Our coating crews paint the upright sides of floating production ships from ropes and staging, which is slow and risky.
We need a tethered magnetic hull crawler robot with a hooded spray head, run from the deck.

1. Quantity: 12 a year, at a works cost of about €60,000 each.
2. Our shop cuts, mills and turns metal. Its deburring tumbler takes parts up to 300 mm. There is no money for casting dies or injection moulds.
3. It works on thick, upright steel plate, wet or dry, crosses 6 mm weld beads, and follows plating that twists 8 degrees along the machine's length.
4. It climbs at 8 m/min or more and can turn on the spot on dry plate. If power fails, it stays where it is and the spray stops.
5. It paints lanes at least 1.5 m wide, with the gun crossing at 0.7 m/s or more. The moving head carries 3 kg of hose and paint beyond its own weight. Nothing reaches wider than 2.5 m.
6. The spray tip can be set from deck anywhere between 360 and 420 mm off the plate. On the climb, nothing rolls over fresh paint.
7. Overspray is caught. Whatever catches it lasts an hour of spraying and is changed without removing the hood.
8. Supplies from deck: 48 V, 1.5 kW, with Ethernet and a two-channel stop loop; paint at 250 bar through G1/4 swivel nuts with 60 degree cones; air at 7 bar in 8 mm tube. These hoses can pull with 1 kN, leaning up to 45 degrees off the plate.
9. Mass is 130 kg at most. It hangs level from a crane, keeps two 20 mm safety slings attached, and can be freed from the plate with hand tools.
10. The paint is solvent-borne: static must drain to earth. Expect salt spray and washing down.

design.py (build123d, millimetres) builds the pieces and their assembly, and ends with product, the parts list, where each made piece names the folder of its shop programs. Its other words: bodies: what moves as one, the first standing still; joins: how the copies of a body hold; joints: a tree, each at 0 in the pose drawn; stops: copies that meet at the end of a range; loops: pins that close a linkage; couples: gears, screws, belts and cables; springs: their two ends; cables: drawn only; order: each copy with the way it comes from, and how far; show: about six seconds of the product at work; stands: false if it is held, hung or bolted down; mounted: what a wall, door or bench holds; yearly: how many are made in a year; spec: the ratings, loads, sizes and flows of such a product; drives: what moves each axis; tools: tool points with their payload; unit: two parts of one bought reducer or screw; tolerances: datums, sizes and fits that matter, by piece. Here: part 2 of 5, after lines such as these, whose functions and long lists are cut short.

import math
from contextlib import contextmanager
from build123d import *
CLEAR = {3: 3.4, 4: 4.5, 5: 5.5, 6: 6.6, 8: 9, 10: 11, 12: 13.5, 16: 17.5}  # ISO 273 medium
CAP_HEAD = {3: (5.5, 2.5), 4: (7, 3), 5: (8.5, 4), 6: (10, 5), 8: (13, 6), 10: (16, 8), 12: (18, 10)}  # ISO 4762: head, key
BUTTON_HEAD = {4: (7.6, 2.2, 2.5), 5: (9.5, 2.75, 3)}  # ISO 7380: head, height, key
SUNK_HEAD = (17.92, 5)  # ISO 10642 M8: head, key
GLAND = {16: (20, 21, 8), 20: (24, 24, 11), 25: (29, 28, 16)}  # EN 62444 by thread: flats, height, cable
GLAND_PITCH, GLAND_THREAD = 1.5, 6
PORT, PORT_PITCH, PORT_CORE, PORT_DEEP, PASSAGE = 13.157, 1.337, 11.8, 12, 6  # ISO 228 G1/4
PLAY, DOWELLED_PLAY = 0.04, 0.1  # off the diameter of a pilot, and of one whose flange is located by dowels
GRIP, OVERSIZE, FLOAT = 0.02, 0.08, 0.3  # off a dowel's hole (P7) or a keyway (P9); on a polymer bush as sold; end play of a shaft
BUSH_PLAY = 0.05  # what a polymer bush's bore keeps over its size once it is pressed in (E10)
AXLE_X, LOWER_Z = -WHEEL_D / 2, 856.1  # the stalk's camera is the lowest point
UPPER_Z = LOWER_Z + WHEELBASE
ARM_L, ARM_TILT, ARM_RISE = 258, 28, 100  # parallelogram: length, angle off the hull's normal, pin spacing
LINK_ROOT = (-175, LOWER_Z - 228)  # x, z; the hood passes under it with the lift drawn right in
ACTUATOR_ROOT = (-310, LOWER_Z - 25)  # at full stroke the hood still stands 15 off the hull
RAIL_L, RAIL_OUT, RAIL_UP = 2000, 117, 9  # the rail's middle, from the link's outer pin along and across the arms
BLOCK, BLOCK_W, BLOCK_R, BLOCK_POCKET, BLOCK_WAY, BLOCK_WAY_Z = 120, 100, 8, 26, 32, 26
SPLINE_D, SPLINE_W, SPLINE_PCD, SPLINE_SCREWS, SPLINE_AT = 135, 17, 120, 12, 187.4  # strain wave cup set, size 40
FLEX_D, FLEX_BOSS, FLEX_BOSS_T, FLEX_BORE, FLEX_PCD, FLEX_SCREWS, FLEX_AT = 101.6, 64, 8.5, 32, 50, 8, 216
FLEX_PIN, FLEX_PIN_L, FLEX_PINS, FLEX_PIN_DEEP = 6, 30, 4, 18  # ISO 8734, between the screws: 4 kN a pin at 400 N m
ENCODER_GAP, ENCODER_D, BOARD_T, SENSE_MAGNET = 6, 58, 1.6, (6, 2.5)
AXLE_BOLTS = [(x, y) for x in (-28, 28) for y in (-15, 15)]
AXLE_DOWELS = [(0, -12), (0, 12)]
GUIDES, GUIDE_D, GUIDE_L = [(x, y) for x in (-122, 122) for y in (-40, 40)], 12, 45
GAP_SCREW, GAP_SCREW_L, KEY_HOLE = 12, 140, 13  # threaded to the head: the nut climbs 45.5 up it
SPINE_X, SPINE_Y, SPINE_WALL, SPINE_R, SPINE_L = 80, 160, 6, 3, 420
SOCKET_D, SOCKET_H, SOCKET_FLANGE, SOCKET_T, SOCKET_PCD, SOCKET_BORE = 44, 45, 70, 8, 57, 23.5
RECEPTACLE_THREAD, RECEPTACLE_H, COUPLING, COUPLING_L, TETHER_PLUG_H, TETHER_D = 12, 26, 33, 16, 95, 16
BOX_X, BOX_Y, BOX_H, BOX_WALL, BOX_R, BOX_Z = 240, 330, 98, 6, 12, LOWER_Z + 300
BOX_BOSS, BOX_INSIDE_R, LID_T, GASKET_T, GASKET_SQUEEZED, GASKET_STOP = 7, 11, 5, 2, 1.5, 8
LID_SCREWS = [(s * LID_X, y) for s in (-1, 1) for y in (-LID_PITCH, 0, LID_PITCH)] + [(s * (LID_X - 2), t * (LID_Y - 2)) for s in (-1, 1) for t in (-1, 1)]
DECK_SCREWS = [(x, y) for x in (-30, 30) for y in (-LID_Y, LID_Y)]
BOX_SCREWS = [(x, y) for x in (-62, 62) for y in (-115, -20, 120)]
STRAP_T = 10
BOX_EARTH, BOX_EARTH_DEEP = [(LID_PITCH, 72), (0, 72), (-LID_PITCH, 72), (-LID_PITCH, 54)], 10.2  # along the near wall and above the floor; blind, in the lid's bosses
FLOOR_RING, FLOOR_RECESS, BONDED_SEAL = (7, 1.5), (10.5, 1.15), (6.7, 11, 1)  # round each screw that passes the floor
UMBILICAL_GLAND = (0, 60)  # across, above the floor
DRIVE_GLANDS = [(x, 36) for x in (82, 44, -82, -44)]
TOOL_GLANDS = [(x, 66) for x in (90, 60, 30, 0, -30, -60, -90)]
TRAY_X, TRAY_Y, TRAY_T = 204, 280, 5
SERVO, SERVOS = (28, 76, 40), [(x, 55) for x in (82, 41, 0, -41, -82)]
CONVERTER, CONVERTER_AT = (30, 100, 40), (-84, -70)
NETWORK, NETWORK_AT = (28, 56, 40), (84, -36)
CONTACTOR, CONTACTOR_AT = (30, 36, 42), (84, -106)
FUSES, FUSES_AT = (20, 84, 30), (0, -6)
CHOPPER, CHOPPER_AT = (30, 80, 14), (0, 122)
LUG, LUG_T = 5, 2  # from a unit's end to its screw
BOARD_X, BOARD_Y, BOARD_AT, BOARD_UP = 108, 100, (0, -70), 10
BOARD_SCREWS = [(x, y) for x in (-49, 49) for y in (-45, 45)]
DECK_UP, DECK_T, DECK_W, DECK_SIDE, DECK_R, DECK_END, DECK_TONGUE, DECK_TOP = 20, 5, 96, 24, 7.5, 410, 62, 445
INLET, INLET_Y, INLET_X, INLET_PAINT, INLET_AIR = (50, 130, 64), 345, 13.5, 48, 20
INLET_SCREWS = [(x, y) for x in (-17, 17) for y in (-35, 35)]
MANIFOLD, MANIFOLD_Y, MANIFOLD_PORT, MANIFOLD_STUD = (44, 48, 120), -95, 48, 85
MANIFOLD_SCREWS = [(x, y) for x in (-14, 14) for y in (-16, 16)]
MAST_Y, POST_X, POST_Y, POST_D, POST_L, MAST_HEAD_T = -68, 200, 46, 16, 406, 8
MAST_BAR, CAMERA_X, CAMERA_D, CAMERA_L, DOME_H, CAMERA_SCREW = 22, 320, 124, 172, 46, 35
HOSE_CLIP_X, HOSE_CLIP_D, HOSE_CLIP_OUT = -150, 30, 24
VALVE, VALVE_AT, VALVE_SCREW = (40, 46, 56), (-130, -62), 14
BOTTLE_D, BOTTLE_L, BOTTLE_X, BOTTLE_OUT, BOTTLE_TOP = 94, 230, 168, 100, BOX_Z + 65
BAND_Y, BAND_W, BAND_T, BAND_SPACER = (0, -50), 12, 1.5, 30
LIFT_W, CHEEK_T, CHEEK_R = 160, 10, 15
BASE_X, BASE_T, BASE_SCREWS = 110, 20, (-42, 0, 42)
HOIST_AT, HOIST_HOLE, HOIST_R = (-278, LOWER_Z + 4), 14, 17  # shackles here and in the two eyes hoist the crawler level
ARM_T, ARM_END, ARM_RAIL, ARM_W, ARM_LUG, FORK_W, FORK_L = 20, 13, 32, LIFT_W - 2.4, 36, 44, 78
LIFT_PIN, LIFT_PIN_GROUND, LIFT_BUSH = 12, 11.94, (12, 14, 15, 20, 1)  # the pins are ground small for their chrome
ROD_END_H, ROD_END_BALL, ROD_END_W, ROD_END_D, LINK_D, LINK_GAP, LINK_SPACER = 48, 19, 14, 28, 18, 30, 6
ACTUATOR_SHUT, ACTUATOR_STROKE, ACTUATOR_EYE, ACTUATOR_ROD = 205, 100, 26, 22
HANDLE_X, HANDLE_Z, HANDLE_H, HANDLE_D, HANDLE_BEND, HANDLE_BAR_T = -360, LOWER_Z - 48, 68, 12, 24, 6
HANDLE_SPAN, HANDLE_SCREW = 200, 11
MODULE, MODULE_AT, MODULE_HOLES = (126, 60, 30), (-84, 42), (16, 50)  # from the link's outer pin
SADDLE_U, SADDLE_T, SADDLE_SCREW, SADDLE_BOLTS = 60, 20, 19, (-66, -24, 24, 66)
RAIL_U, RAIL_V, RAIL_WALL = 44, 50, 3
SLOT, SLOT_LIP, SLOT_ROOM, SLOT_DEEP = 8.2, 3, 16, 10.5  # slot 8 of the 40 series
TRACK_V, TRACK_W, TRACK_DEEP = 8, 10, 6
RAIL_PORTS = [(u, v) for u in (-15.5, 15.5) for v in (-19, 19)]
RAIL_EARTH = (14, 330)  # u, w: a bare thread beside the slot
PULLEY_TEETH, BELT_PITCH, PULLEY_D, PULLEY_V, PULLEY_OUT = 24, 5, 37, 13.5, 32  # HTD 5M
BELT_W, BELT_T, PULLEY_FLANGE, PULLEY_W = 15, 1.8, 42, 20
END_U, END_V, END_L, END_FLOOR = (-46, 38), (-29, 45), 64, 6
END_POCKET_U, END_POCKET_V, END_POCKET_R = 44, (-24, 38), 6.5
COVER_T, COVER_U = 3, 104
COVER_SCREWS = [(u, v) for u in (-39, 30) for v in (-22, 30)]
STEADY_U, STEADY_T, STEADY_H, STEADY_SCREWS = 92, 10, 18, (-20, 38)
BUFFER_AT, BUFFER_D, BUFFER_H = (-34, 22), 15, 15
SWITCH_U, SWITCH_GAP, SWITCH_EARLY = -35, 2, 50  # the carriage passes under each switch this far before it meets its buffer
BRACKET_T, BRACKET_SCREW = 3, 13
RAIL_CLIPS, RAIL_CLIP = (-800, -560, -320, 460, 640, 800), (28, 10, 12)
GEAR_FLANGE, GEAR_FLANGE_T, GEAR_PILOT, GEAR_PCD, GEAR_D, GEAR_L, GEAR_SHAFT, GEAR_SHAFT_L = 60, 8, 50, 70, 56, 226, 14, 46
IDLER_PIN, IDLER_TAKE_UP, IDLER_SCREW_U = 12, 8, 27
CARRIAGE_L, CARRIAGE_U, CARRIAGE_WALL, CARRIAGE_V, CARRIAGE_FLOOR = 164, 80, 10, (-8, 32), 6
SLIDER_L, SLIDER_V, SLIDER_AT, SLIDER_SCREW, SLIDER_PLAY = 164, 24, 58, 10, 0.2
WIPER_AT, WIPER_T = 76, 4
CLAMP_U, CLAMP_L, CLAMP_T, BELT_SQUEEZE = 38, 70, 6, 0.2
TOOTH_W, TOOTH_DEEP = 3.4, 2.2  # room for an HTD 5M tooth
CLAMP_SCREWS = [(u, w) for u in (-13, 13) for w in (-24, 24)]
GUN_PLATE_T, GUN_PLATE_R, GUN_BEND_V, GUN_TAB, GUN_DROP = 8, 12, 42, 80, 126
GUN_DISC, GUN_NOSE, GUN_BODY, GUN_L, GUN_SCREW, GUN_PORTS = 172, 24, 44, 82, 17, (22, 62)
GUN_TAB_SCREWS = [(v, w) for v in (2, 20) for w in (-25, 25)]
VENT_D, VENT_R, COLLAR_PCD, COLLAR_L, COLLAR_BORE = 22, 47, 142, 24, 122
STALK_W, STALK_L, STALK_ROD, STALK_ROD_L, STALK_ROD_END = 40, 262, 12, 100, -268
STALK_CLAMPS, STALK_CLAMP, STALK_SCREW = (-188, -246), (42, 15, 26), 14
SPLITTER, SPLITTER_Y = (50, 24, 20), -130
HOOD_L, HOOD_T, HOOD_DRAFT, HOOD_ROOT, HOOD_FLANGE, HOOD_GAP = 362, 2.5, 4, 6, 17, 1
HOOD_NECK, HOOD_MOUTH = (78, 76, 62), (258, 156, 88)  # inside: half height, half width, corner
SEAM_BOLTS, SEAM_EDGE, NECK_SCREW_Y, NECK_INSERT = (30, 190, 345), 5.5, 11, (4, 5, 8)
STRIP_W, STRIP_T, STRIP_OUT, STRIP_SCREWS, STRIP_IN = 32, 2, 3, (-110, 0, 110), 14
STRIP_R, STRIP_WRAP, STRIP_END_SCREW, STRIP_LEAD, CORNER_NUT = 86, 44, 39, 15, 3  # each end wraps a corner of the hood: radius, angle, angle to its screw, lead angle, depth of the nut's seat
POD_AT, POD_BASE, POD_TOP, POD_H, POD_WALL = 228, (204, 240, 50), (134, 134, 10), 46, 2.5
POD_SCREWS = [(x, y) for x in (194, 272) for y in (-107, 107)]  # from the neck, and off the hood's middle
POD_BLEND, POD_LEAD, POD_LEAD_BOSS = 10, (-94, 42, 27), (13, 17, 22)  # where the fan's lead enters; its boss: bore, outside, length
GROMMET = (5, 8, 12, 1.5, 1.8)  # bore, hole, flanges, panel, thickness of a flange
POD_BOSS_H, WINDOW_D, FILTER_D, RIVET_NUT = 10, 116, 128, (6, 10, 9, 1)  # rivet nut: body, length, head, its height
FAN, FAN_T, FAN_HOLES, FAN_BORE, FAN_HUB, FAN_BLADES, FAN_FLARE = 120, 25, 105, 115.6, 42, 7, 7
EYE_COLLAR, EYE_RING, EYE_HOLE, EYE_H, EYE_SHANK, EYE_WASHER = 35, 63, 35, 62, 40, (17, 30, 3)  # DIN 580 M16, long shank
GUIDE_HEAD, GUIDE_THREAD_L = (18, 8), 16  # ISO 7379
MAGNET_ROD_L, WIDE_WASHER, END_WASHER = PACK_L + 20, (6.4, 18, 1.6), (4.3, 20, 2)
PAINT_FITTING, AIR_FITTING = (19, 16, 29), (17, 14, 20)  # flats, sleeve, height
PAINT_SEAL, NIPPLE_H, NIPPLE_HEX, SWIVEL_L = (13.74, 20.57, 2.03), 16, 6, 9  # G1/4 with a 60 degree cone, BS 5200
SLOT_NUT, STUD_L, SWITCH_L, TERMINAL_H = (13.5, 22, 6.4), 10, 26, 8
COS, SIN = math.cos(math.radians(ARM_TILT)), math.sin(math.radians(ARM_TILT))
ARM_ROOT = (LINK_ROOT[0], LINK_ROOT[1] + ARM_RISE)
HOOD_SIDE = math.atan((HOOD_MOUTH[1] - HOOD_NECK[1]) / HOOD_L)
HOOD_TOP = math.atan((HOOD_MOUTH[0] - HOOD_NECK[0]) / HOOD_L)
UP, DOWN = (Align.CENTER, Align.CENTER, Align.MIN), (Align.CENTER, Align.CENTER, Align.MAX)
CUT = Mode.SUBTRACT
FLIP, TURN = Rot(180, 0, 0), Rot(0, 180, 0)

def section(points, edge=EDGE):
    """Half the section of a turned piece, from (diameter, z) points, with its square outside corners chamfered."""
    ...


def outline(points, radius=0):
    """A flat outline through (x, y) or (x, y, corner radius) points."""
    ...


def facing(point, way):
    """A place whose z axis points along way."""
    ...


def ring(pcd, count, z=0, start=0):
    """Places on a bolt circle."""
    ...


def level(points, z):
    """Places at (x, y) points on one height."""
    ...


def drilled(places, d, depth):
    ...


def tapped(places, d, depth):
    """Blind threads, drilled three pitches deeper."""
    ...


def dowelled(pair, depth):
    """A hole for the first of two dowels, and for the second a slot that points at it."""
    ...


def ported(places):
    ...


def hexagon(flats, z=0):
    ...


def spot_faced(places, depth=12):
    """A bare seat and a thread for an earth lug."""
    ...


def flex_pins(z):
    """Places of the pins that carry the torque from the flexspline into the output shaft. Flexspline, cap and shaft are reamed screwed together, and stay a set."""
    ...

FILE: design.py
def make_tether_socket():
    with BuildPart() as socket:
        revolve(section([(SOCKET_BORE, -4), (29.7, -4), (29.7, 0), (SOCKET_FLANGE, 0), (SOCKET_FLANGE, SOCKET_T), (SOCKET_D, SOCKET_T), (SOCKET_D, SOCKET_H - 8), (SOCKET_D - 8, SOCKET_H),
                         (25, SOCKET_H), (25, SOCKET_H - 14), (SOCKET_BORE, SOCKET_H - 14)]), Axis.Z)
        drilled(ring(SOCKET_PCD, 4, SOCKET_T, 45), CLEAR[6], SOCKET_T)
    return socket.part


# ================================================================ electronics box
def box_opening():
    """Inside the walls, round the bosses of the lid's screws."""
    with BuildSketch() as opening:
        Rectangle(BOX_X - 2 * BOX_WALL, BOX_Y - 2 * BOX_WALL)
        with Locations(*LID_SCREWS, *DECK_SCREWS):
            Circle(BOX_BOSS, mode=CUT)
    with BuildSketch() as rounded:
        add(max(opening.faces(), key=lambda face: face.area))
        fillet([v for v in rounded.vertices() if abs(v.X) > BOX_X / 2 - BOX_WALL - 0.1 or abs(v.Y) > BOX_Y / 2 - BOX_WALL - 0.1], BOX_INSIDE_R)
    return rounded.sketch


def wall(glands, side):
    """Places on the box's upper (1) or lower (-1) wall."""
    return [facing((x, side * BOX_Y / 2, z), (0, side, 0)) for x, z in glands]


BOX_STUDS = [facing((BOX_X / 2, y, z), (1, 0, 0)) for y, z in BOX_EARTH]


def make_electronics_box():
    with BuildPart() as box:
        with BuildSketch():
            RectangleRounded(BOX_X, BOX_Y, BOX_R)
        extrude(amount=BOX_H)
        extrude(Pos(0, 0, BOX_WALL) * box_opening(), BOX_H, mode=CUT)
        tapped(level(LID_SCREWS + DECK_SCREWS, BOX_H), 5, 16)
        drilled(level(BOX_SCREWS, BOX_WALL), CLEAR[6], BOX_WALL)
        for places, d in ((wall([UMBILICAL_GLAND], 1), 25), (wall(DRIVE_GLANDS, 1), 20), (wall(TOOL_GLANDS, -1), 16)):
            drilled(places, d, 2 * BOX_BOSS + 1)
        spot_faced(BOX_STUDS, BOX_EARTH_DEEP)
    return box.part


def make_box_lid():
    with BuildPart() as lid:
        with BuildSketch():
            RectangleRounded(BOX_X, BOX_Y, BOX_R)
        extrude(amount=LID_T)
        drilled(level(LID_SCREWS + DECK_SCREWS, LID_T), CLEAR[5], LID_T)
    return lid.part


def make_lid_gasket():
    with BuildPart() as gasket:
        with BuildSketch():
            RectangleRounded(BOX_X, BOX_Y, BOX_R)
            add(box_opening(), mode=CUT)
        extrude(amount=GASKET_T)
        drilled(level(LID_SCREWS + DECK_SCREWS, GASKET_T), GASKET_STOP + 0.2, GASKET_T)
    return gasket.part


UNITS = [("Servo drive", SERVO, Pos(*at)) for at in SERVOS] + [("Converter", CONVERTER, Pos(*CONVERTER_AT)), ("Network switch", NETWORK, Pos(*NETWORK_AT)), ("Contactor", CONTACTOR, Pos(*CONTACTOR_AT)),
                                                                ("Fuse block", FUSES, Pos(*FUSES_AT) * Rot(0, 0, 90)), ("Brake chopper", CHOPPER, Pos(*CHOPPER_AT) * Rot(0, 0, 90))]
UNIT_SCREWS = [tuple((at * Pos(0, s * (size[1] / 2 + LUG))).position)[:2] for _, size, at in UNITS for s in (-1, 1)]
BOARD_POSTS = [(BOARD_AT[0] + x, BOARD_AT[1] + y) for x, y in BOARD_SCREWS]


def make_board_tray():
    with BuildPart() as tray:
        with BuildSketch():
            RectangleRounded(TRAY_X, TRAY_Y, 8)
        extrude(amount=TRAY_T)
        drilled(level(BOX_SCREWS, TRAY_T), CLEAR[6], TRAY_T)
        drilled([at * FLIP for at in level(BOX_SCREWS, 0)], *FLOOR_RECESS)
        drilled(level(UNIT_SCREWS + BOARD_POSTS, TRAY_T), 3, TRAY_T)
    return tray.part


def make_control_board():
    with BuildPart() as board:
        with BuildSketch():
            Rectangle(BOARD_X, BOARD_Y)
        extrude(amount=BOARD_T)
        drilled(level(BOARD_SCREWS, BOARD_T), 3.2, BOARD_T)
    return board.part


def make_box_strap():
    with BuildPart() as strap:
        with BuildSketch():
            RectangleRounded(SPINE_Y, 30, 6)
        extrude(amount=STRAP_T)
        drilled(level([(x, 0) for x, y in BOX_SCREWS if y > 0], STRAP_T), CLEAR[6], STRAP_T)
    return strap.part


# ================================================================ deck, valves and mast
DECK_BLOCK_SCREWS = [(x, INLET_Y + y) for x, y in INLET_SCREWS] + [(x, MANIFOLD_Y + y) for x, y in MANIFOLD_SCREWS]
POSTS = [(x, MAST_Y + y) for x in (-POST_X, POST_X) for y in (-POST_Y, POST_Y)]
CAMERA_SCREWS = [(x, y) for x in (-CAMERA_SCREW, CAMERA_SCREW) for y in (-CAMERA_SCREW, CAMERA_SCREW)]
VALVE_SCREWS = [(VALVE_AT[0], VALVE_AT[1] + s * VALVE_SCREW) for s in (-1, 1)]


DECK_FOOT, KEY_Y = -BOX_Y / 2 - 4, UPPER_Z - BOX_Z  # a straight key reaches the upper gap screw through block and deck


def deck_web():
    half = DECK_W / 2 - DECK_R - DECK_T
    with BuildSketch() as web:
        add(outline([(-half, DECK_FOOT), (half, DECK_FOOT), (half, DECK_END), (DECK_TONGUE / 2, DECK_TOP, 24), (-DECK_TONGUE / 2, DECK_TOP, 24), (-half, DECK_END)]))
        with Locations((0, 40)):
            SlotOverall(170, 36, rotation=90, mode=CUT)
        with Locations((0, DECK_TOP - 18)):
            SlotOverall(36, 10, mode=CUT)  # for the tie that takes the hoses' pull
        with Locations((0, KEY_Y)):
            Circle(KEY_HOLE / 2 + 1, mode=CUT)
    return web.sketch


def make_deck_plate():
    half, low, inner = DECK_W / 2, DECK_T - DECK_SIDE, DECK_W / 2 - DECK_T
    channel = outline([(-half, low), (-half, DECK_T, DECK_R + DECK_T), (half, DECK_T, DECK_R + DECK_T), (half, low), (inner, low), (inner, 0, DECK_R), (-inner, 0, DECK_R), (-inner, low)])
    with BuildPart() as deck:  # a channel, which bears 1 kN from the hoses at its tip
        extrude(Plane.XZ.offset(-DECK_FOOT) * channel, DECK_END - DECK_FOOT, dir=(0, 1, 0))
        Box(2 * (inner - DECK_R), 2 * DECK_END, DECK_T, align=UP, mode=CUT)
        extrude(deck_web(), DECK_T, dir=(0, 0, 1))
        drilled(level(DECK_SCREWS + DECK_BLOCK_SCREWS, DECK_T), CLEAR[5], DECK_T)
    return deck.part


INLET_PORTS = [facing((INLET_X, s * INLET[1] / 2, z), (0, s, 0)) for s in (1, -1) for z in (INLET_PAINT, INLET_AIR)]
INLET_STUDS = [facing((-INLET_X, INLET[1] / 2, z), (0, 1, 0)) for z in (INLET_PAINT, INLET_AIR)]  # these drain the paint's static charge
MANIFOLD_PORTS = [facing((0, MANIFOLD[1] / 2, MANIFOLD_PORT), (0, 1, 0)), Pos(0, 0, MANIFOLD[2])]
MANIFOLD_STUDS = [facing((s * INLET_X, MANIFOLD[1] / 2, MANIFOLD_STUD), (0, 1, 0)) for s in (-1, 1)]


def make_inlet_block():
    with BuildPart() as block:
        Box(*INLET, align=UP)
        ported(INLET_PORTS)
        drilled(INLET_PORTS[:2], PASSAGE + 2, INLET[1])
        drilled([Pos(0, KEY_Y - INLET_Y, INLET[2])], KEY_HOLE, INLET[2])
        tapped([FLIP * at for at in level(INLET_SCREWS, 0)], 5, 10)
        spot_faced(INLET_STUDS)
    return block.part


def make_paint_manifold():
    with BuildPart() as block:
        Box(*MANIFOLD, align=UP)
        ported(MANIFOLD_PORTS)
        drilled(MANIFOLD_PORTS[:1], PASSAGE + 2, MANIFOLD[1] / 2 + 4)
        drilled(MANIFOLD_PORTS[1:], PASSAGE + 2, MANIFOLD[2] - MANIFOLD_PORT + 6)
        tapped([FLIP * at for at in level(MANIFOLD_SCREWS, 0)], 5, 10)
        spot_faced(MANIFOLD_STUDS)
    return block.part


def make_mast_base():
    with BuildPart() as base:
        with BuildSketch():
            with Locations((0, MAST_Y + 11)):
                RectangleRounded(2 * POST_X + 30, 2 * POST_Y + 52, 12)
            with Locations((0, MAST_Y)):
                RectangleRounded(92, 92, 10, mode=CUT)
            with Locations((-112, MAST_Y + 4), (112, MAST_Y + 4)):
                RectangleRounded(68, 84, 10, mode=CUT)
        extrude(amount=STRAP_T)
        drilled(level([(x, y) for x, y in BOX_SCREWS if y < 0], STRAP_T), CLEAR[6], STRAP_T)
        drilled(level(POSTS + [(BOTTLE_X, y) for y in BAND_Y], STRAP_T), CLEAR[8], STRAP_T)
    return base.part


def make_mast_post():
    with BuildPart() as post:
        Cylinder(POST_D / 2, POST_L, align=UP)
        tapped([FLIP, Pos(0, 0, POST_L)], 8, 20)
    return post.part


def make_mast_head():
    inner, outer = POST_X - 13, CAMERA_X + CAMERA_D / 2 + 4
    with BuildPart() as head:
        with BuildSketch():
            Rectangle(2 * POST_X, MAST_BAR)
            with Locations(*[(s * (inner + outer) / 2, 0) for s in (-1, 1)]):
                RectangleRounded(outer - inner, 2 * POST_Y + 28, 8)
            with Locations(*[(s * (POST_X + 38), 0) for s in (-1, 1)]):
                RectangleRounded(54, 2 * POST_Y, 6, mode=CUT)
            with Locations((-CAMERA_X, 0), (CAMERA_X, 0)):
                Circle(38, mode=CUT)
            with Locations((VALVE_AT[0], (VALVE_AT[1] - 26) / 2)):
                RectangleRounded(26, 26 - VALVE_AT[1], 6)  # lug for the gun valve
        extrude(amount=MAST_HEAD_T)
        drilled(level([(x, y - MAST_Y) for x, y in POSTS], MAST_HEAD_T), CLEAR[8], MAST_HEAD_T)
        drilled(level([(s * CAMERA_X + x, y) for s in (-1, 1) for x, y in CAMERA_SCREWS] + VALVE_SCREWS, MAST_HEAD_T), CLEAR[6], MAST_HEAD_T)
        drilled(level([(HOSE_CLIP_X, 0)], MAST_HEAD_T), 6, MAST_HEAD_T)
    return head.part


# ================================================================ tool lift
BASE_AT = LOWER_Z - BLOCK / 2 - BASE_T
ROOT_PINS = [(x - ARM_ROOT[0], z - ARM_ROOT[1]) for x, z in (ARM_ROOT, ACTUATOR_ROOT, LINK_ROOT)]
ROOT_SCREWS = [(AXLE_X + x - ARM_ROOT[0], BASE_AT + BASE_T / 2 - ARM_ROOT[1]) for x in BASE_SCREWS]
HANDLE_AT = (HANDLE_X - ARM_ROOT[0], HANDLE_Z - ARM_ROOT[1])
HOIST_LUG = (HOIST_AT[0] - ARM_ROOT[0], HOIST_AT[1] - ARM_ROOT[1])


def by_rail(u, v):
    """A point of the rail's section, as x and z from the link's outer pin."""
    return (-(RAIL_OUT + u) * COS + (v - RAIL_UP) * SIN, -(RAIL_OUT + u) * SIN - (v - RAIL_UP) * COS)


SADDLE_V = -RAIL_V / 2 - SADDLE_T / 2
SADDLE_SCREWS = [by_rail(s * SADDLE_SCREW, SADDLE_V) for s in (-1, 1)]
MODULE_SCREWS = [(MODULE_AT[0] + x, MODULE_AT[1]) for x in MODULE_HOLES]


def make_tool_base():
    with BuildPart() as base:
        with BuildSketch():
            Rectangle(BASE_X, LIFT_W)
            with Locations((0, -41), (0, 41)):
                SlotOverall(70, 22, mode=CUT)
        extrude(amount=BASE_T)
        drilled(level(AXLE_BOLTS, BASE_T), CLEAR[10], BASE_T)
        dowelled(level(AXLE_DOWELS, BASE_T), BASE_T)
        tapped([facing((x, s * LIFT_W / 2, BASE_T / 2), (0, s, 0)) for s in (-1, 1) for x in BASE_SCREWS], 8, 17)
    return base.part


def make_root_cheek():
    top, (front, middle), (x, z), r = BASE_AT + BASE_T - ARM_ROOT[1], HANDLE_AT, HOIST_LUG, CHEEK_R
    brow = ROOT_PINS[1][1] + r + 1
    with BuildPart() as cheek:
        with BuildSketch():
            add(outline([(80, top, 4), (-55, top, 20), (x + HOIST_R, brow - 12, 20), (x + HOIST_R, z + HOIST_R, HOIST_R - 3), (x - HOIST_R, z + HOIST_R, HOIST_R - 3), (x - HOIST_R, brow, 8),
                         (front + 22, brow, 10), (front, middle + 22), (front, middle - 18), (-110, middle - 24, 20), (-26, -8, 20),
                         (2 - r, 2 - ARM_RISE - r, r - 3), (r - 2, 2 - ARM_RISE - r, r - 3), (26, 0, 30), (80, top - 26, 8)]))
        extrude(amount=CHEEK_T, dir=(0, 0, 1))
        drilled(level(ROOT_PINS[:2], CHEEK_T), LIFT_PIN, CHEEK_T)
        drilled(level(ROOT_PINS[2:], CHEEK_T), 10, CHEEK_T)
        drilled(level([HOIST_LUG], CHEEK_T), HOIST_HOLE, CHEEK_T)
        drilled(level(ROOT_SCREWS, CHEEK_T), CLEAR[8], CHEEK_T)
        tapped([facing((front, middle + s * HANDLE_SCREW, CHEEK_T / 2), (-1, 0, 0)) for s in (-1, 1)], 5, 12)
    return cheek.part


def make_head_cheek():
    r, foot = CHEEK_R, -RAIL_V / 2 - 1
    with BuildPart() as cheek:
        with BuildSketch():
            add(outline([(r, -r, r - 3), (r, ARM_RISE + r, r - 3), (-r + 3, ARM_RISE + r, r), (*by_rail(32, foot - SADDLE_T), 6), (*by_rail(32, foot), 5), (*by_rail(-70, foot), 14), (-r, -r, 10)]))
            with Locations((-40, 21)):
                SlotOverall(44, 14, mode=CUT)
        extrude(amount=CHEEK_T, dir=(0, 0, 1))
        drilled(level([(0, ARM_RISE)], CHEEK_T), LIFT_PIN, CHEEK_T)
        drilled(level([(0, 0)], CHEEK_T), 10, CHEEK_T)
        drilled(level(SADDLE_SCREWS, CHEEK_T), CLEAR[8], CHEEK_T)
        drilled(level(MODULE_SCREWS, CHEEK_T), 5, CHEEK_T)
    return cheek.part


def make_lift_arm():
    inside = ARM_W - 2 * ARM_RAIL
    with BuildPart() as arm:
        with BuildSketch(Plane.XY.offset(-ARM_T / 2)):
            with Locations((ARM_L / 2, 0)):
                RectangleRounded(ARM_L + 2 * ARM_END, ARM_W, 2)
            with Locations((-ARM_END, 0)):
                RectangleRounded(4 * ARM_END, ARM_W - 2 * ARM_LUG, 10, mode=CUT)
            with Locations((ARM_L, 0)):
                RectangleRounded(2 * FORK_L, FORK_W, 10, mode=CUT)
            with Locations((62, 0), (132, 0)):
                RectangleRounded(54, inside, 10, mode=CUT)
        extrude(amount=ARM_T)
        drilled([facing((x, ARM_W / 2, 0), (0, 1, 0)) for x in (0, ARM_L)], LIFT_BUSH[1], ARM_W)
    return arm.part


def make_lift_pin():
    half, d = LIFT_W / 2 + CHEEK_T, LIFT_PIN_GROUND
    with BuildPart() as pin:
        revolve(section([(0, -half), (d, -half), (d, half), (0, half)]), Axis.Z)
        tapped([Pos(0, 0, half), Pos(0, 0, -half) * FLIP], 6, 16)
    return pin.part


PIN_SPACER_L = (LIFT_W - ACTUATOR_EYE) / 2 - 0.2
FORK_SPACER_L = (FORK_W - ACTUATOR_ROD) / 2 - 0.2


def make_pin_spacer(length=PIN_SPACER_L):
    with BuildPart() as spacer:
        revolve(section([(LIFT_PIN + 0.2, 0), (20, 0), (20, length), (LIFT_PIN + 0.2, length)]), Axis.Z)
    return spacer.part


def make_fork_spacer():
    return make_pin_spacer(FORK_SPACER_L)


LINK_BAR_L = ARM_L - 2 * LINK_GAP


def make_lift_link():
    with BuildPart() as link:
        revolve(section([(0, 0), (LINK_D, 0), (LINK_D, LINK_BAR_L), (0, LINK_BAR_L)]), Axis.Z)
        tapped([FLIP, Pos(0, 0, LINK_BAR_L)], 10, 22)
    return link.part


def make_handle_bar():
    with BuildPart() as bar:
        with BuildSketch():
            RectangleRounded(HANDLE_SPAN + 24, 38, 6)
        extrude(amount=HANDLE_BAR_T)
        drilled(level([(s * HANDLE_SPAN / 2, 0) for s in (-1, 1)], HANDLE_BAR_T), CLEAR[6], HANDLE_BAR_T)
        drilled(level([(s * (LIFT_W + CHEEK_T) / 2, t * HANDLE_SCREW) for s in (-1, 1) for t in (-1, 1)], HANDLE_BAR_T), CLEAR[5], HANDLE_BAR_T)
    return bar.part


def make_handle():
    half = HANDLE_SPAN / 2
    with BuildPart() as handle:
        with BuildLine(Plane.XZ) as path:
            FilletPolyline((-half, 0), (-half, HANDLE_H), (half, HANDLE_H), (half, 0), radius=HANDLE_BEND)
        with BuildSketch(Plane((-half, 0, 0))):
            Circle(HANDLE_D / 2)
        sweep(path=path.line)
        tapped([Pos(s * half, 0, 0) * FLIP for s in (-1, 1)], 6, 14)
    return handle.part


def make_rail_saddle():
    with BuildPart() as saddle:
        Box(SADDLE_U, LIFT_W, SADDLE_T)
        drilled(level([(0, w) for w in SADDLE_BOLTS], SADDLE_T / 2), CLEAR[6], SADDLE_T)
        tapped([facing((t * SADDLE_SCREW, s * LIFT_W / 2, 0), (0, s, 0)) for s in (-1, 1) for t in (-1, 1)], 8, 17)
    return saddle.part


# ================================================================ traverse
def rail_section():
    """Outline and hollow of the rail: a slot on top, a track for the sliders in each side, and room for the belt's return run."""
    u, v, t = RAIL_U / 2, RAIL_V / 2, RAIL_WALL
    low, high, back = TRACK_V - TRACK_W / 2, TRACK_V + TRACK_W / 2, u - TRACK_DEEP
    outer = [(SLOT_ROOM / 2, SLOT_DEEP - v, 1), (SLOT_ROOM / 2, SLOT_LIP - v, 0.5), (SLOT / 2, SLOT_LIP - v, 0.5), (SLOT / 2, -v, 0.5), (u, -v, 2), (u, low, 0.5), (back, low, 0.5), (back, high, 0.5), (u, high, 0.5), (u, v, 2)]
    inner = [(u - t, SLOT_DEEP + t - v, 1), (u - t, low - t, 1), (back - t, low - t, 1), (back - t, high + 1, 1), (10, high + 4, 1), (10, v - t, 1)]
    return [outline(half + [(-a, b, r) for a, b, r in half[::-1]]) for half in (outer, inner)]


RAIL_STUD = facing((RAIL_EARTH[0], -RAIL_V / 2, RAIL_EARTH[1]), (0, -1, 0))


def make_cross_rail():
    outer, inner = rail_section()
    with BuildPart() as rail:
        with BuildSketch(Plane.XY.offset(-RAIL_L / 2)):
            add(outer)
            add(inner, mode=CUT)
        extrude(amount=RAIL_L, dir=(0, 0, 1))
        tapped(level(RAIL_PORTS, RAIL_L / 2) + [at * FLIP for at in level(RAIL_PORTS, -RAIL_L / 2)], 5, 16)
        drilled([RAIL_STUD], 5, SLOT_DEEP + RAIL_WALL)
    return rail.part


def end_head():
    """What the rail's two ends share: a block with a pocket for the pulley and a window for the belt. z = 0 lies on the rail's end."""
    with BuildPart() as head:
        with BuildSketch():
            with Locations((sum(END_U) / 2, sum(END_V) / 2)):
                RectangleRounded(END_U[1] - END_U[0], END_V[1] - END_V[0], 3)
        extrude(amount=END_L)
        with BuildSketch(Plane.XY.offset(END_FLOOR)):
            with Locations((0, sum(END_POCKET_V) / 2)):
                RectangleRounded(END_POCKET_U, END_POCKET_V[1] - END_POCKET_V[0], END_POCKET_R)
        extrude(amount=END_L, mode=CUT)
        with BuildSketch():
            with Locations((0, PULLEY_V)):
                RectangleRounded(BELT_W + 4, PULLEY_D + 11, 3.5)
        extrude(amount=END_FLOOR, mode=CUT)
        drilled(level(RAIL_PORTS, END_FLOOR), CLEAR[5], END_FLOOR)
        tapped(level(COVER_SCREWS, END_L), 4, 9)
        tapped([Pos(*BUFFER_AT, 0) * FLIP], 4, 12)
    return head.part


GEAR_FACE = Plane((END_U[1], PULLEY_V, PULLEY_OUT), x_dir=(0, 1, 0), z_dir=(1, 0, 0)).location


def make_drive_head():
    with BuildPart() as head:
        add(end_head())
        drilled([GEAR_FACE], GEAR_PILOT, 4)
        drilled([GEAR_FACE], GEAR_SHAFT + 6, END_U[1] - END_POCKET_U / 2)
        tapped([GEAR_FACE * at for at in ring(GEAR_PCD, 4, 0, 45)], 5, 10)
    return head.part


def make_idler_head():
    with BuildPart() as head:
        add(mirror(end_head(), Plane.XY, mode=Mode.PRIVATE))
        with BuildSketch(Plane((END_U[0], PULLEY_V, -PULLEY_OUT), x_dir=(0, 0, 1), z_dir=(1, 0, 0))):
            SlotCenterToCenter(IDLER_TAKE_UP, IDLER_PIN + 0.2)
        extrude(amount=END_U[1] - END_U[0], mode=CUT)
        drilled([Pos(s * IDLER_SCREW_U, PULLEY_V, -END_L) * FLIP for s in (-1, 1)], CLEAR[5], END_L - PULLEY_OUT)
    return head.part


def make_idler_pin():
    half, d = END_U[1], IDLER_PIN - PLAY
    with BuildPart() as pin:
        revolve(section([(0, -half), (d, -half), (d, half), (0, half)]), Axis.Z)
        drilled([facing((d / 2, 0, s * IDLER_SCREW_U), (1, 0, 0)) for s in (-1, 1)], 5, d)
    return pin.part


STEADY_HOLES = [(STEADY_U, v) for v in STEADY_SCREWS]


def end_cover(reach, holes, d):
    with BuildPart() as cover:
        with BuildSketch():
            with Locations(((END_U[0] + reach) / 2, sum(END_V) / 2)):
                RectangleRounded(reach - END_U[0], END_V[1] - END_V[0], 3)
        extrude(amount=COVER_T)
        drilled(level(COVER_SCREWS, COVER_T), CLEAR[4], COVER_T)
        drilled(level(holes, COVER_T), CLEAR[d], COVER_T)
    return cover.part


def make_drive_cover():
    return end_cover(COVER_U, STEADY_HOLES, 4)


def make_idler_cover():
    return end_cover(END_U[1], [(s * IDLER_SCREW_U, PULLEY_V) for s in (-1, 1)], 5)


STEADY_THREADS = [facing((v, END_L, STEADY_T / 2), (0, 1, 0)) for v in STEADY_SCREWS]


def make_cover_saddle():  # backs the drive cover's overhang on the gearhead
    with BuildPart() as saddle:
        with BuildSketch():
            with Locations((sum(END_V) / 2, END_L - STEADY_H / 2)):
                RectangleRounded(END_V[1] - END_V[0] - 2, STEADY_H, 2)
            with Locations((PULLEY_V, PULLEY_OUT)):
                Circle(GEAR_D / 2 + FLOAT, mode=CUT)
        extrude(amount=STEADY_T)
        tapped(STEADY_THREADS, 4, 9)
    return saddle.part


def make_switch_bracket():
    half, tip = BRACKET_SCREW + 9, SWITCH_U - 10
    with BuildPart() as bracket:
        extrude(outline([(10, -half), (10, half), (-12, half), (tip, 9), (tip, -9), (-12, -half)], 5), BRACKET_T, dir=(0, 0, 1))
        drilled(level([(0, -BRACKET_SCREW), (0, BRACKET_SCREW)], BRACKET_T), CLEAR[6], BRACKET_T)
        drilled(level([(SWITCH_U, 0)], BRACKET_T), 8.4, BRACKET_T)
    return bracket.part


SLIDER_HOLES = [(t * SLIDER_AT + k * SLIDER_SCREW, 0) for t in (-1, 1) for k in (-1, 1)]
SLIDER_SCREWS = [facing((s * CARRIAGE_U / 2, TRACK_V, w), (s, 0, 0)) for s in (-1, 1) for w, _ in SLIDER_HOLES]
BELT_TEETH_AT = [BELT_PITCH * (k + 0.5) - CLAMP_L / 2 for k in range(CLAMP_L // BELT_PITCH)]
RELIEF_AT, RELIEF_W = BELT_TEETH_AT[-1] + BELT_PITCH - TOOTH_W / 2, BELT_W + 7


def make_carriage():
    half, (top, bottom) = CARRIAGE_U / 2, CARRIAGE_V
    inner, floor = half - CARRIAGE_WALL, bottom - CARRIAGE_FLOOR
    with BuildPart() as carriage:
        extrude(outline([(-half, top), (-inner, top), (-inner, floor), (inner, floor), (inner, top), (half, top), (half, bottom), (-half, bottom)]), CARRIAGE_L / 2, both=True)
        with BuildSketch(Plane((0, bottom, 0), x_dir=(1, 0, 0), z_dir=(0, 1, 0))):
            with Locations(*[(0, w) for w in BELT_TEETH_AT]):
                RectangleRounded(BELT_W + 3, TOOTH_W, 1.5)  # every tooth under the clamp lies in one of these
            with Locations(*[(0, s * (RELIEF_AT + CARRIAGE_L / 4)) for s in (-1, 1)]):
                RectangleRounded(RELIEF_W, CARRIAGE_L / 2, 3.2)  # and the teeth beyond it run free
        extrude(amount=-TOOTH_DEEP, mode=CUT)
        drilled(SLIDER_SCREWS, CLEAR[5], CARRIAGE_WALL)
        drilled([facing((-half, v, w), (-1, 0, 0)) for v, w in GUN_TAB_SCREWS], 6, CARRIAGE_WALL)
        drilled([facing((u, bottom, w), (0, 1, 0)) for u, w in CLAMP_SCREWS], 4, CARRIAGE_FLOOR)
    return carriage.part


SLIDER_BASE = CARRIAGE_U / 2 - CARRIAGE_WALL - RAIL_U / 2 - SLIDER_PLAY
SLIDER_H = SLIDER_BASE + TRACK_DEEP - 0.3

def make_slider():
    with BuildPart() as slider:  # bearing grade, filled with PTFE: it runs at 0.22 MPa m/s, and bears 0.38
        Box(SLIDER_L, SLIDER_V, SLIDER_BASE, align=UP)
        Box(SLIDER_L, TRACK_W - 2 * SLIDER_PLAY, SLIDER_H, align=UP)
        drilled(level(SLIDER_HOLES, SLIDER_H), 5, SLIDER_H)
        with Locations(*level([(-WIPER_AT, 0), (WIPER_AT, 0)], SLIDER_BASE)):
            Box(WIPER_T, TRACK_W, TRACK_DEEP, align=UP, mode=CUT)
    return slider.part


def make_belt_clamp():
    with BuildPart() as clamp:
        with BuildSketch():
            RectangleRounded(CLAMP_U, CLAMP_L, 4)
        extrude(amount=CLAMP_T)
        Box(BELT_W + 1, CLAMP_L, BELT_T - BELT_SQUEEZE, align=UP, mode=CUT)
        drilled(level(CLAMP_SCREWS, CLAMP_T), CLEAR[4], CLAMP_T)
    return clamp.part


# ================================================================ spray head
GUN_BEND = math.radians(ARM_TILT)
GUN_TAB_L = GUN_BEND_V - CARRIAGE_V[0]
STALK_SCREWS = [(s * STALK_SCREW, y) for y in STALK_CLAMPS for s in (-1, 1)]
SPLITTER_SCREWS = [(s * 12, SPLITTER_Y) for s in (-1, 1)]
# the gun plate's tab: z = 0 on its hull side, y along it from the end of the bend
GUN_TAB_AT = Pos(0, GUN_DROP, GUN_PLATE_T + GUN_PLATE_R) * Rot(ARM_TILT, 0, 0) * Pos(0, 0, -GUN_PLATE_T - GUN_PLATE_R)
GUN_TAB_HOLES = [(w, GUN_BEND_V - v) for v, w in GUN_TAB_SCREWS]


def gun_plate_face():
    with BuildSketch() as face:
        Circle(GUN_DISC / 2)
        Rectangle(GUN_TAB, GUN_DROP, align=(Align.CENTER, Align.MIN))
        with Locations((0, -STALK_L / 2)):
            RectangleRounded(STALK_W + 2, STALK_L, 6)
        Circle(GUN_NOSE / 2 + 0.25, mode=CUT)
        with PolarLocations(VENT_R, 6):
            Circle(VENT_D / 2, mode=CUT)
        with PolarLocations(COLLAR_PCD / 2, 4, 45):
            Circle(CLEAR[5] / 2, mode=CUT)
        with GridLocations(2 * GUN_SCREW, 2 * GUN_SCREW, 2, 2):
            Circle(CLEAR[5] / 2, mode=CUT)
        with Locations(*STALK_SCREWS):
            Circle(CLEAR[5] / 2, mode=CUT)
        with Locations(*SPLITTER_SCREWS):
            Circle(CLEAR[4] / 2, mode=CUT)
    return face.sketch


def gun_plate_tab():
    with BuildSketch() as tab:
        add(outline([(-GUN_TAB / 2, 0), (GUN_TAB / 2, 0), (GUN_TAB / 2, GUN_TAB_L, 5), (-GUN_TAB / 2, GUN_TAB_L, 5)]))
        with Locations(*GUN_TAB_HOLES):
            Circle(CLEAR[6] / 2, mode=CUT)
    return tab.sketch


def make_gun_plate():
    with BuildPart() as plate:
        extrude(gun_plate_face(), GUN_PLATE_T, dir=(0, 0, 1))
        revolve(plate.faces().sort_by(Axis.Y)[-1], Axis((0, GUN_DROP, GUN_PLATE_T + GUN_PLATE_R), (1, 0, 0)), ARM_TILT)
        extrude(GUN_TAB_AT * gun_plate_tab(), GUN_PLATE_T, dir=(GUN_TAB_AT * Pos(0, 0, 1)).position - GUN_TAB_AT.position)
    return plate.part


def hood_line(x, out, flange=0, floor=0):
    """Points across half the hood at x from its neck, on the inner face (out = 0) or further out; with its seam flanges, if they are given."""
    high, wide, corner = (a + (b - a) * x / HOOD_L for a, b in zip(HOOD_NECK, HOOD_MOUTH))
    edge, lean = high + flange, math.tan(math.radians(HOOD_DRAFT))
    high, wide = high + out / math.cos(HOOD_TOP), wide + out / math.cos(HOOD_SIDE)
    half = [(edge, out, 0), (high - out * lean, out, HOOD_ROOT - out)] if flange else [(high - floor * lean, floor, 0)]
    half += [(high - wide * lean, wide, corner + out * 1.07)]
    return half + [(-y, z, r) for y, z, r in half[::-1]]


def ruled(first, last):
    """A loft between two like outlines whose straight sides stay true planes."""
    ends = [first.face(), last.face()]
    pairs = zip(*[end.outer_wire().edges() for end in ends])
    sides = [Face(Wire.make_polygon([a @ 0, a @ 1, b @ 1, b @ 0])) if a.geom_type == GeomType.LINE else Face.make_surface_from_curves(a, b) for a, b in pairs]
    return Solid(Shell(ends + sides)).fix()


def hood_body(out, start=0, end=HOOD_L, floor=0):
    """The solid inside one half of the hood."""
    return ruled(*[Plane.YZ.offset(x) * outline(hood_line(x, out, floor=floor)) for x in (start, end)])


def hood_side(x):
    """The flat outer face of the hood's side, x from the neck."""
    return Pos(x, 0, HOOD_NECK[1] + x * math.tan(HOOD_SIDE) + HOOD_T / math.cos(HOOD_SIDE)) * Rot(0, -math.degrees(HOOD_SIDE), 0)


def hood_corner(x):
    """Centre and radius of the hood's outer corner, x from the neck."""
    y, z, r = hood_line(x, HOOD_T)[1]
    return Vector(x, y - r * math.tan(math.radians(45 - HOOD_DRAFT / 2)), z - r), r


def hood_skin(x, y):
    """A place square to the hood's outer face, on its flat side or round a corner."""
    (centre, r), (further, wider) = hood_corner(x), hood_corner(x + 1)
    sine = max(abs(y) - centre.Y, 0) / r
    out = Vector(0, sine, math.sqrt(1 - sine ** 2))
    normal = (further - centre + out * (wider - r)).cross(Vector(0, out.Z, -out.Y))
    return facing((x, y, centre.Z + r * out.Z), (normal.X, math.copysign(normal.Y, y), normal.Z))


SEAM_HOLES = [(x, s * (HOOD_NECK[0] + x * math.tan(HOOD_TOP) + HOOD_FLANGE - SEAM_EDGE)) for s in (-1, 1) for x in SEAM_BOLTS]
STRIP_AT = hood_side(HOOD_L - STRIP_IN)
POD_FACE = hood_side(POD_AT)
NECK_SCREWS = [hood_side(COLLAR_L / 2 + 2) * Pos(0, y) for y in (-NECK_SCREW_Y, NECK_SCREW_Y)]
HALVES = {"near": Rot(0, 90, 0), "far": Rot(0, 90, 0) * FLIP}
# the strip bends where the hood's flat side ends, on a line that runs askew
STRIP_FLAT = hood_corner(HOOD_L - STRIP_IN)[0].Y
STRIP_SKEW = math.atan((STRIP_FLAT - hood_corner(0)[0].Y) / (HOOD_L - STRIP_IN) * math.cos(HOOD_SIDE))
STRIP_BEND = [(x, STRIP_FLAT + x * math.tan(STRIP_SKEW)) for x in (STRIP_IN + STRIP_OUT - STRIP_W, STRIP_IN + STRIP_OUT)]
STRIP_AXIS = Plane((0, STRIP_FLAT, -STRIP_R), x_dir=(0, 0, 1), z_dir=(math.cos(STRIP_SKEW), math.sin(STRIP_SKEW), 0)).location
STRIP_PITCH = 2 * math.pi * STRIP_R * math.tan(math.radians(STRIP_LEAD))
STRIP_END = Plane(STRIP_AXIS * Rot(0, 0, -STRIP_END_SCREW) * Pos(STRIP_R, 0, STRIP_PITCH * STRIP_END_SCREW / 360) * Rot(0, 90, 0))
STRIP_SEATS = level([(0, y) for y in STRIP_SCREWS], 0)
STRIP_END_SEATS = [facing(*[(v.X, s * v.Y, v.Z) for v in (STRIP_END.origin, STRIP_END.z_dir)]) for s in (-1, 1)]
STRIP_HOLES = [at * Pos(0, 0, STRIP_T) for at in STRIP_SEATS + STRIP_END_SEATS]
HOOD_SIDE_HOLES = [STRIP_AT * at for at in STRIP_HOLES] + [at * Pos(0, 0, 2) for at in NECK_SCREWS]
POD_SEATS = [POD_FACE.inverse() * hood_skin(x, y) for x, y in POD_SCREWS]
POD_LEAD_AT = facing(POD_LEAD, (-1, 0, 0))
RIVET_HOLES = [POD_FACE * at * Pos(0, 0, 2) for at in POD_SEATS]


def make_hood_half():
    with BuildPart() as hood:  # black conductive grade: thinners leave it alone, and it holds no charge
        add(ruled(*[Plane.YZ.offset(x) * outline(hood_line(x, 0, HOOD_FLANGE) + hood_line(x, HOOD_T, HOOD_FLANGE)[::-1]) for x in (HOOD_GAP, HOOD_L)]))
        drilled([POD_FACE * Pos(0, 0, 1)], WINDOW_D, HOOD_T + 3)
        drilled(HOOD_SIDE_HOLES + level(SEAM_HOLES, HOOD_T + 2), CLEAR[4], HOOD_T + 5)
        drilled(RIVET_HOLES, RIVET_NUT[0], HOOD_T + 5)
    return hood.part


def make_hood_collar():
    half = hood_body(0, 0, COLLAR_L)
    with BuildPart() as collar:
        add([turn * half for turn in HALVES.values()])
        drilled([turn * at for turn in HALVES.values() for at in NECK_SCREWS], NECK_INSERT[1], HOOD_T + NECK_INSERT[2] + 2)
        Hole(COLLAR_BORE / 2, 2 * COLLAR_L)
        drilled(ring(COLLAR_PCD, 4, 0, 45), CLEAR[5], COLLAR_L)
    return collar.part


def make_fan_pod():
    def shape(size, inset, z):
        return Pos(0, 0, z) * outline([(s * (size[0] / 2 - inset), t * (size[1] / 2 - inset)) for s, t in ((1, 1), (-1, 1), (-1, -1), (1, -1))], size[2] - inset)

    floor, skirt = POD_H - FAN_T, 30
    hood = POD_FACE.inverse() * hood_body(HOOD_T)
    skin = ruled(shape(POD_BASE, 0, -skirt), shape(POD_BASE, 0, 2)) + ruled(shape(POD_BASE, 0, 2), shape(POD_TOP, 0, POD_H))
    skin = skin.fillet(POD_BLEND, skin.edges().group_by(Axis.Z)[-1] + skin.edges().filter_by_position(Axis.Z, 1.9, 2.1))
    with BuildPart() as pod:
        add(skin)
        extrude(shape(POD_BASE, POD_WALL, -skirt), skirt + 1, mode=CUT)
        add(ruled(shape(POD_BASE, POD_WALL, 1), shape(POD_TOP, POD_WALL - 1, POD_H - 3)), mode=CUT)
        with Locations((0, 0, POD_H)):
            Box(FAN + 6, FAN + 6, FAN_T + 3, align=DOWN)
            Box(FAN + 1, FAN + 1, FAN_T, align=DOWN, mode=CUT)
        with Locations((0, 0, -1)):
            Cylinder(FILTER_D / 2 + 2.5, floor - 1, align=UP)
            Cylinder(FILTER_D / 2 + 0.5, floor - 2, align=UP, mode=CUT)
        with Locations(*[at * Pos(0, 0, -1) for at in POD_SEATS]):
            Cylinder(7.5, POD_H, align=UP)
        add(skin, mode=Mode.INTERSECT)
        with Locations(POD_LEAD_AT):
            Cylinder(POD_LEAD_BOSS[1] / 2, POD_LEAD_BOSS[2], align=DOWN)
        drilled([Pos(0, 0, floor)], WINDOW_D, 4)
        for z, d, depth in ((POD_H, 9, POD_H - POD_BOSS_H), (POD_BOSS_H, CLEAR[4], POD_BOSS_H), (RIVET_NUT[3], RIVET_NUT[2] + 1, 3)):
            drilled([at * Pos(0, 0, z) for at in POD_SEATS], d, depth)
        drilled(ring(FAN_HOLES * math.sqrt(2), 4, floor, 45), CLEAR[4], 3)
        drilled([POD_LEAD_AT], GROMMET[1], -POD_LEAD[0] - FAN / 2)  # for the fan's lead
        drilled([POD_LEAD_AT * Pos(0, 0, -GROMMET[3])], POD_LEAD_BOSS[0], POD_LEAD_BOSS[2])
        add(hood, mode=CUT)
    return pod.part


def make_edge_strip():
    with BuildPart() as strip:
        extrude(outline(STRIP_BEND + [(x, 0) for x, _ in STRIP_BEND[::-1]]), STRIP_T, dir=(0, 0, 1))
        wrap = STRIP_AXIS * Edge.make_helix(STRIP_PITCH, STRIP_PITCH * STRIP_WRAP / 360, STRIP_R, lefthand=True)
        sweep(strip.faces().sort_by(Axis.Y)[-1], wrap, is_frenet=True)
        mirror(about=Plane.XZ)
        drilled(STRIP_HOLES, CLEAR[4], STRIP_T + 1)
    return strip.part


def make_stalk_clamp():
    half, r = STALK_CLAMP[0] / 2, STALK_ROD / 2
    with BuildPart() as clamp:
        with BuildSketch():  # y = 0 is the gun plate; the feet stop short of it, so the screws squeeze the rod
            add(outline([(-half, 0.5), (half, 0.5), (half, STALK_CLAMP[2], 6), (-half, STALK_CLAMP[2], 6)]))
            SlotCenterToCenter(2 * r, 2 * r, rotation=90, mode=CUT)
        extrude(amount=STALK_CLAMP[1] / 2, both=True)
        tapped([facing((s * STALK_SCREW, 0.5, 0), (0, -1, 0)) for s in (-1, 1)], 5, 12)
    return clamp.part


def make_stalk_rod():
    with BuildPart() as rod:
        revolve(section([(0, -10), (6.2, -10), (8, -9.1), (8, -3), (6.2, -3), (6.2, 0), (STALK_ROD, 0), (STALK_ROD, STALK_ROD_L), (0, STALK_ROD_L)]), Axis.Z)
    return rod.part


# ================================================================ bought: fasteners and fittings
def make_cap_screw(d, length):
    head, key = CAP_HEAD[d]
    with BuildPart() as screw:
        Cylinder(head / 2, d, align=UP)
        Cylinder(d / 2, length, align=DOWN)
        extrude(hexagon(key, d), -0.6 * d, mode=CUT)
    return screw.part


def make_button_screw(d, length):
    head, high, key = BUTTON_HEAD[d]
    with BuildPart() as screw:
        revolve(section([(0, -length), (d, -length), (d, 0), (head, 0), (head, 0.2 * high), (0.75 * head, 0.75 * high), (0.45 * head, high), (0, high)], 0), Axis.Z)
        extrude(hexagon(key, high), -0.6 * high, mode=CUT)
    return screw.part


def make_sunk_screw(d, length):
    head, key = SUNK_HEAD
    with BuildPart() as screw:
        revolve(section([(0, -length), (d, -length), (d, (d - head) / 2), (head, 0), (0, 0)], 0), Axis.Z)
        extrude(hexagon(key), -3, mode=CUT)
    return screw.part


def make_insert():
    thread, d, length = NECK_INSERT
    with BuildPart() as insert:
        Cylinder(d / 2, length, align=DOWN)
        Hole(thread / 2)
    return insert.part


def make_rivet_nut():
    body, length, head, high = RIVET_NUT
    with BuildPart() as nut:  # as sold, before its neck is folded
        revolve(section([(4, -length), (body, -length), (body, 0), (head, 0), (head, high), (4.7, high), (4.7, 4.5 - length), (4, 4.5 - length)], 0), Axis.Z)
    return nut.part


def make_set_screw(d, length):
    with BuildPart() as screw:
        Cylinder(d / 2, length, align=DOWN)
        extrude(hexagon(d / 2), -0.4 * length, mode=CUT)
    return screw.part


def make_nut(d, flats, hexagon_h, high):
    with BuildPart() as nut:
        extrude(hexagon(flats), hexagon_h)
        Cylinder(0.46 * flats, high, align=UP)
        Hole(d / 2)
    return nut.part


def make_ring(bore, d, high):
    """A washer, spacer, pin or pad."""
    with BuildPart() as sleeve:
        Cylinder(d / 2, high, align=UP)
        if bore:
            Hole(bore / 2)
    return sleeve.part


def make_threaded_rod():
    with BuildPart() as rod:
        Cylinder(3, MAGNET_ROD_L, align=DOWN)
    return rod.part


def make_key(size):
    with BuildPart() as key:
        with BuildSketch():
            SlotOverall(size[1], size[0])
        extrude(amount=size[0])
    return key.part


def make_flanged_bush(size):
    bore, d, length, flange, t = size
    sold = bore + BUSH_PLAY + OVERSIZE  # its seat closes it by the oversize
    with BuildPart() as bush:
        revolve(section([(sold, t - length), (d + OVERSIZE, t - length), (d + OVERSIZE, 0), (flange, 0), (flange, t), (sold, t)], 0), Axis.Z)
    return bush.part


def make_shoulder_screw():
    with BuildPart() as screw:
        Cylinder(GUIDE_HEAD[0] / 2, GUIDE_HEAD[1], align=UP)
        Cylinder(GUIDE_D / 2 - 0.02, GUIDE_L, align=DOWN)
        Cylinder(5, GUIDE_L + GUIDE_THREAD_L, align=DOWN)
        extrude(hexagon(6, GUIDE_HEAD[1]), -5, mode=CUT)
    return screw.part


def make_eye_bolt():
    with BuildPart() as bolt:
        Cone(EYE_COLLAR / 2, EYE_COLLAR / 2 - 5, 12, align=UP)
        Cylinder(8, EYE_SHANK, align=DOWN)
        with Locations(Pos(0, 0, EYE_H - EYE_RING / 2 + 2) * Rot(0, 90, 0)):
            Torus((EYE_RING + EYE_HOLE) / 4, (EYE_RING - EYE_HOLE) / 4)
    return bolt.part


def make_slot_nut():
    with BuildPart() as nut:
        Box(*SLOT_NUT, align=DOWN)
        chamfer(nut.edges().filter_by(Axis.Y).group_by(Axis.Z)[0], 3)
        Hole(3)
    return nut.part


def make_standoff():
    with BuildPart() as standoff:
        extrude(hexagon(5.5), BOARD_UP)
        Cylinder(1.5, TRAY_T - 1, align=DOWN)
        drilled([Pos(0, 0, BOARD_UP)], 3, 7)
    return standoff.part


def make_buffer(d, high, thread):
    with BuildPart() as buffer:
        Cylinder(d / 2, high, align=UP)
        Cylinder(thread / 2, STUD_L, align=DOWN)
    return buffer.part


def make_gland(thread):
    flats, high, cable = GLAND[thread]
    with BuildPart() as gland:
        revolve(section([(0, -GLAND_THREAD), (thread, -GLAND_THREAD), (thread, high - 4), (cable + 4, high), (0, high)], 0), Axis.Z)
        extrude(hexagon(flats), 0.22 * high)
        extrude(hexagon(flats, 0.36 * high), 0.4 * high)
        Hole(cable / 2)
    return gland.part


def make_grommet():
    bore, hole, d, panel, lip = GROMMET
    with BuildPart() as grommet:
        revolve(section([(bore, -panel - lip), (d, -panel - lip), (d, -panel), (hole, -panel), (hole, 0), (d, 0), (d, lip), (bore, lip)]), Axis.Z)
    return grommet.part


def make_receptacle():
    with BuildPart() as receptacle:  # its contacts aren't drawn
        revolve(section([(0, -RECEPTACLE_THREAD), (25, -RECEPTACLE_THREAD), (25, 0), (COUPLING, 0), (COUPLING, RECEPTACLE_H), (0, RECEPTACLE_H)]), Axis.Z)
        extrude(hexagon(36), 7)
    return receptacle.part


def make_tether_plug():
    ribs = [p for k, z in enumerate(range(54, TETHER_PLUG_H - 6, 8)) for p in ((32 - 2 * k, z), (32 - 2 * k, z + 5), (26 - 2 * k, z + 5), (26 - 2 * k, z + 8))]
    with BuildPart() as plug:  # coupling ring, body and ribbed boot
        revolve(section([(0, 0), (COUPLING, 0), (COUPLING, -COUPLING_L), (SOCKET_D, -COUPLING_L), (SOCKET_D, 14), (37, 14), (37, 48), *ribs, (TETHER_D + 2, TETHER_PLUG_H), (0, TETHER_PLUG_H)], 0), Axis.Z)
        drilled(ring(SOCKET_D + 3, 12, 14), 6, COUPLING_L + 14)
    return plug.part


def make_rail_clip():
    wide, long, high = RAIL_CLIP
    with BuildPart() as clip:  # a quarter turn wedges its foot under the slot's lips
        with BuildSketch(Plane.XZ):
            add(outline([(-wide / 2, 0), (wide / 2, 0), (wide / 2, high, 5), (-wide / 2, high, 5)]))
            add(outline([(1.5 - wide / 2, 1), (wide / 2 - 1.5, 1), (wide / 2 - 1.5, high - 1.5, 3.5), (1.5 - wide / 2, high - 1.5, 3.5)]), mode=CUT)
        extrude(amount=long / 2, both=True)
        Cylinder(SLOT / 2 - 0.2, SLOT_LIP, align=DOWN)
        with Locations((0, 0, -SLOT_LIP)):
            Box(SLOT_NUT[0], SLOT - 0.4, 3, align=DOWN)
    return clip.part


def make_wiper():
    with BuildPart() as wiper:
        Box(WIPER_T, TRACK_W, TRACK_DEEP + SLIDER_PLAY, align=UP)
        chamfer(wiper.edges().filter_by(Axis.X).group_by(Axis.Z)[-1], 0.6)
    return wiper.part


def make_nipple():
    with BuildPart() as nipple:  # its cone is left flat
        Cylinder(PORT / 2, PORT_DEEP - 1, align=DOWN)
        extrude(hexagon(PAINT_FITTING[0]), NIPPLE_HEX)
        Cylinder(PORT / 2, NIPPLE_H, align=UP)
        Hole(PASSAGE / 2)
    return nipple.part


def swivel_nut():
    """Draws a cone onto the nipple's end at z = 0, whichever way the hose or regulator behind it is turned."""
    extrude(hexagon(PAINT_FITTING[0], -SWIVEL_L), SWIVEL_L + NIPPLE_HEX)
    drilled([Pos()], PORT, SWIVEL_L)


def make_hose_end():
    _, sleeve, high = PAINT_FITTING
    with BuildPart() as end:
        swivel_nut()
        Cylinder(sleeve / 2, high, align=UP)
        Hole(PASSAGE / 2)
    return end.part


def make_air_fitting():
    flats, sleeve, high = AIR_FITTING
    with BuildPart() as fitting:
        Cylinder(PORT / 2, PORT_DEEP - 3, align=DOWN)
        extrude(hexagon(flats), 7)
        Cylinder(sleeve / 2, high, align=UP)
        Hole(PASSAGE / 2)
    return fitting.part


# ================================================================ bought: inside the wheel drives
def make_circular_spline():
    with BuildPart() as spline:
        revolve(section([(FLEX_D + 0.2, 0), (SPLINE_D, 0), (SPLINE_D, SPLINE_W), (FLEX_D + 0.2, SPLINE_W)]), Axis.Z)  # its fine teeth are left smooth
        drilled(ring(SPLINE_PCD, SPLINE_SCREWS, SPLINE_W), CLEAR[6], SPLINE_W)
    return spline.part


def make_flexspline():
    low, outer, inner = SPLINE_AT - FLEX_AT, FLEX_D - 0.7, FLEX_D - 4.4
    with BuildPart() as cup:
        revolve(section([(FLEX_BORE, low), (FLEX_BOSS, low), (FLEX_BOSS, low + 0.6), (outer - 10, low + 0.6), (outer - 1.2, low + 5), (outer - 1.2, -1.2), (outer, 0), (outer, SPLINE_W), (inner, SPLINE_W),
                         (inner, low + 5.5), (inner - 7.4, low + 1.8), (FLEX_BOSS, low + 1.8), (FLEX_BOSS, low + FLEX_BOSS_T), (FLEX_BORE, low + FLEX_BOSS_T)], 0), Axis.Z)
        drilled(ring(FLEX_PCD, FLEX_SCREWS, low + FLEX_BOSS_T), CLEAR[6], FLEX_BOSS_T)
        drilled([TURN * at for at in flex_pins(-low)], FLEX_PIN, FLEX_BOSS_T)
    return cup.part
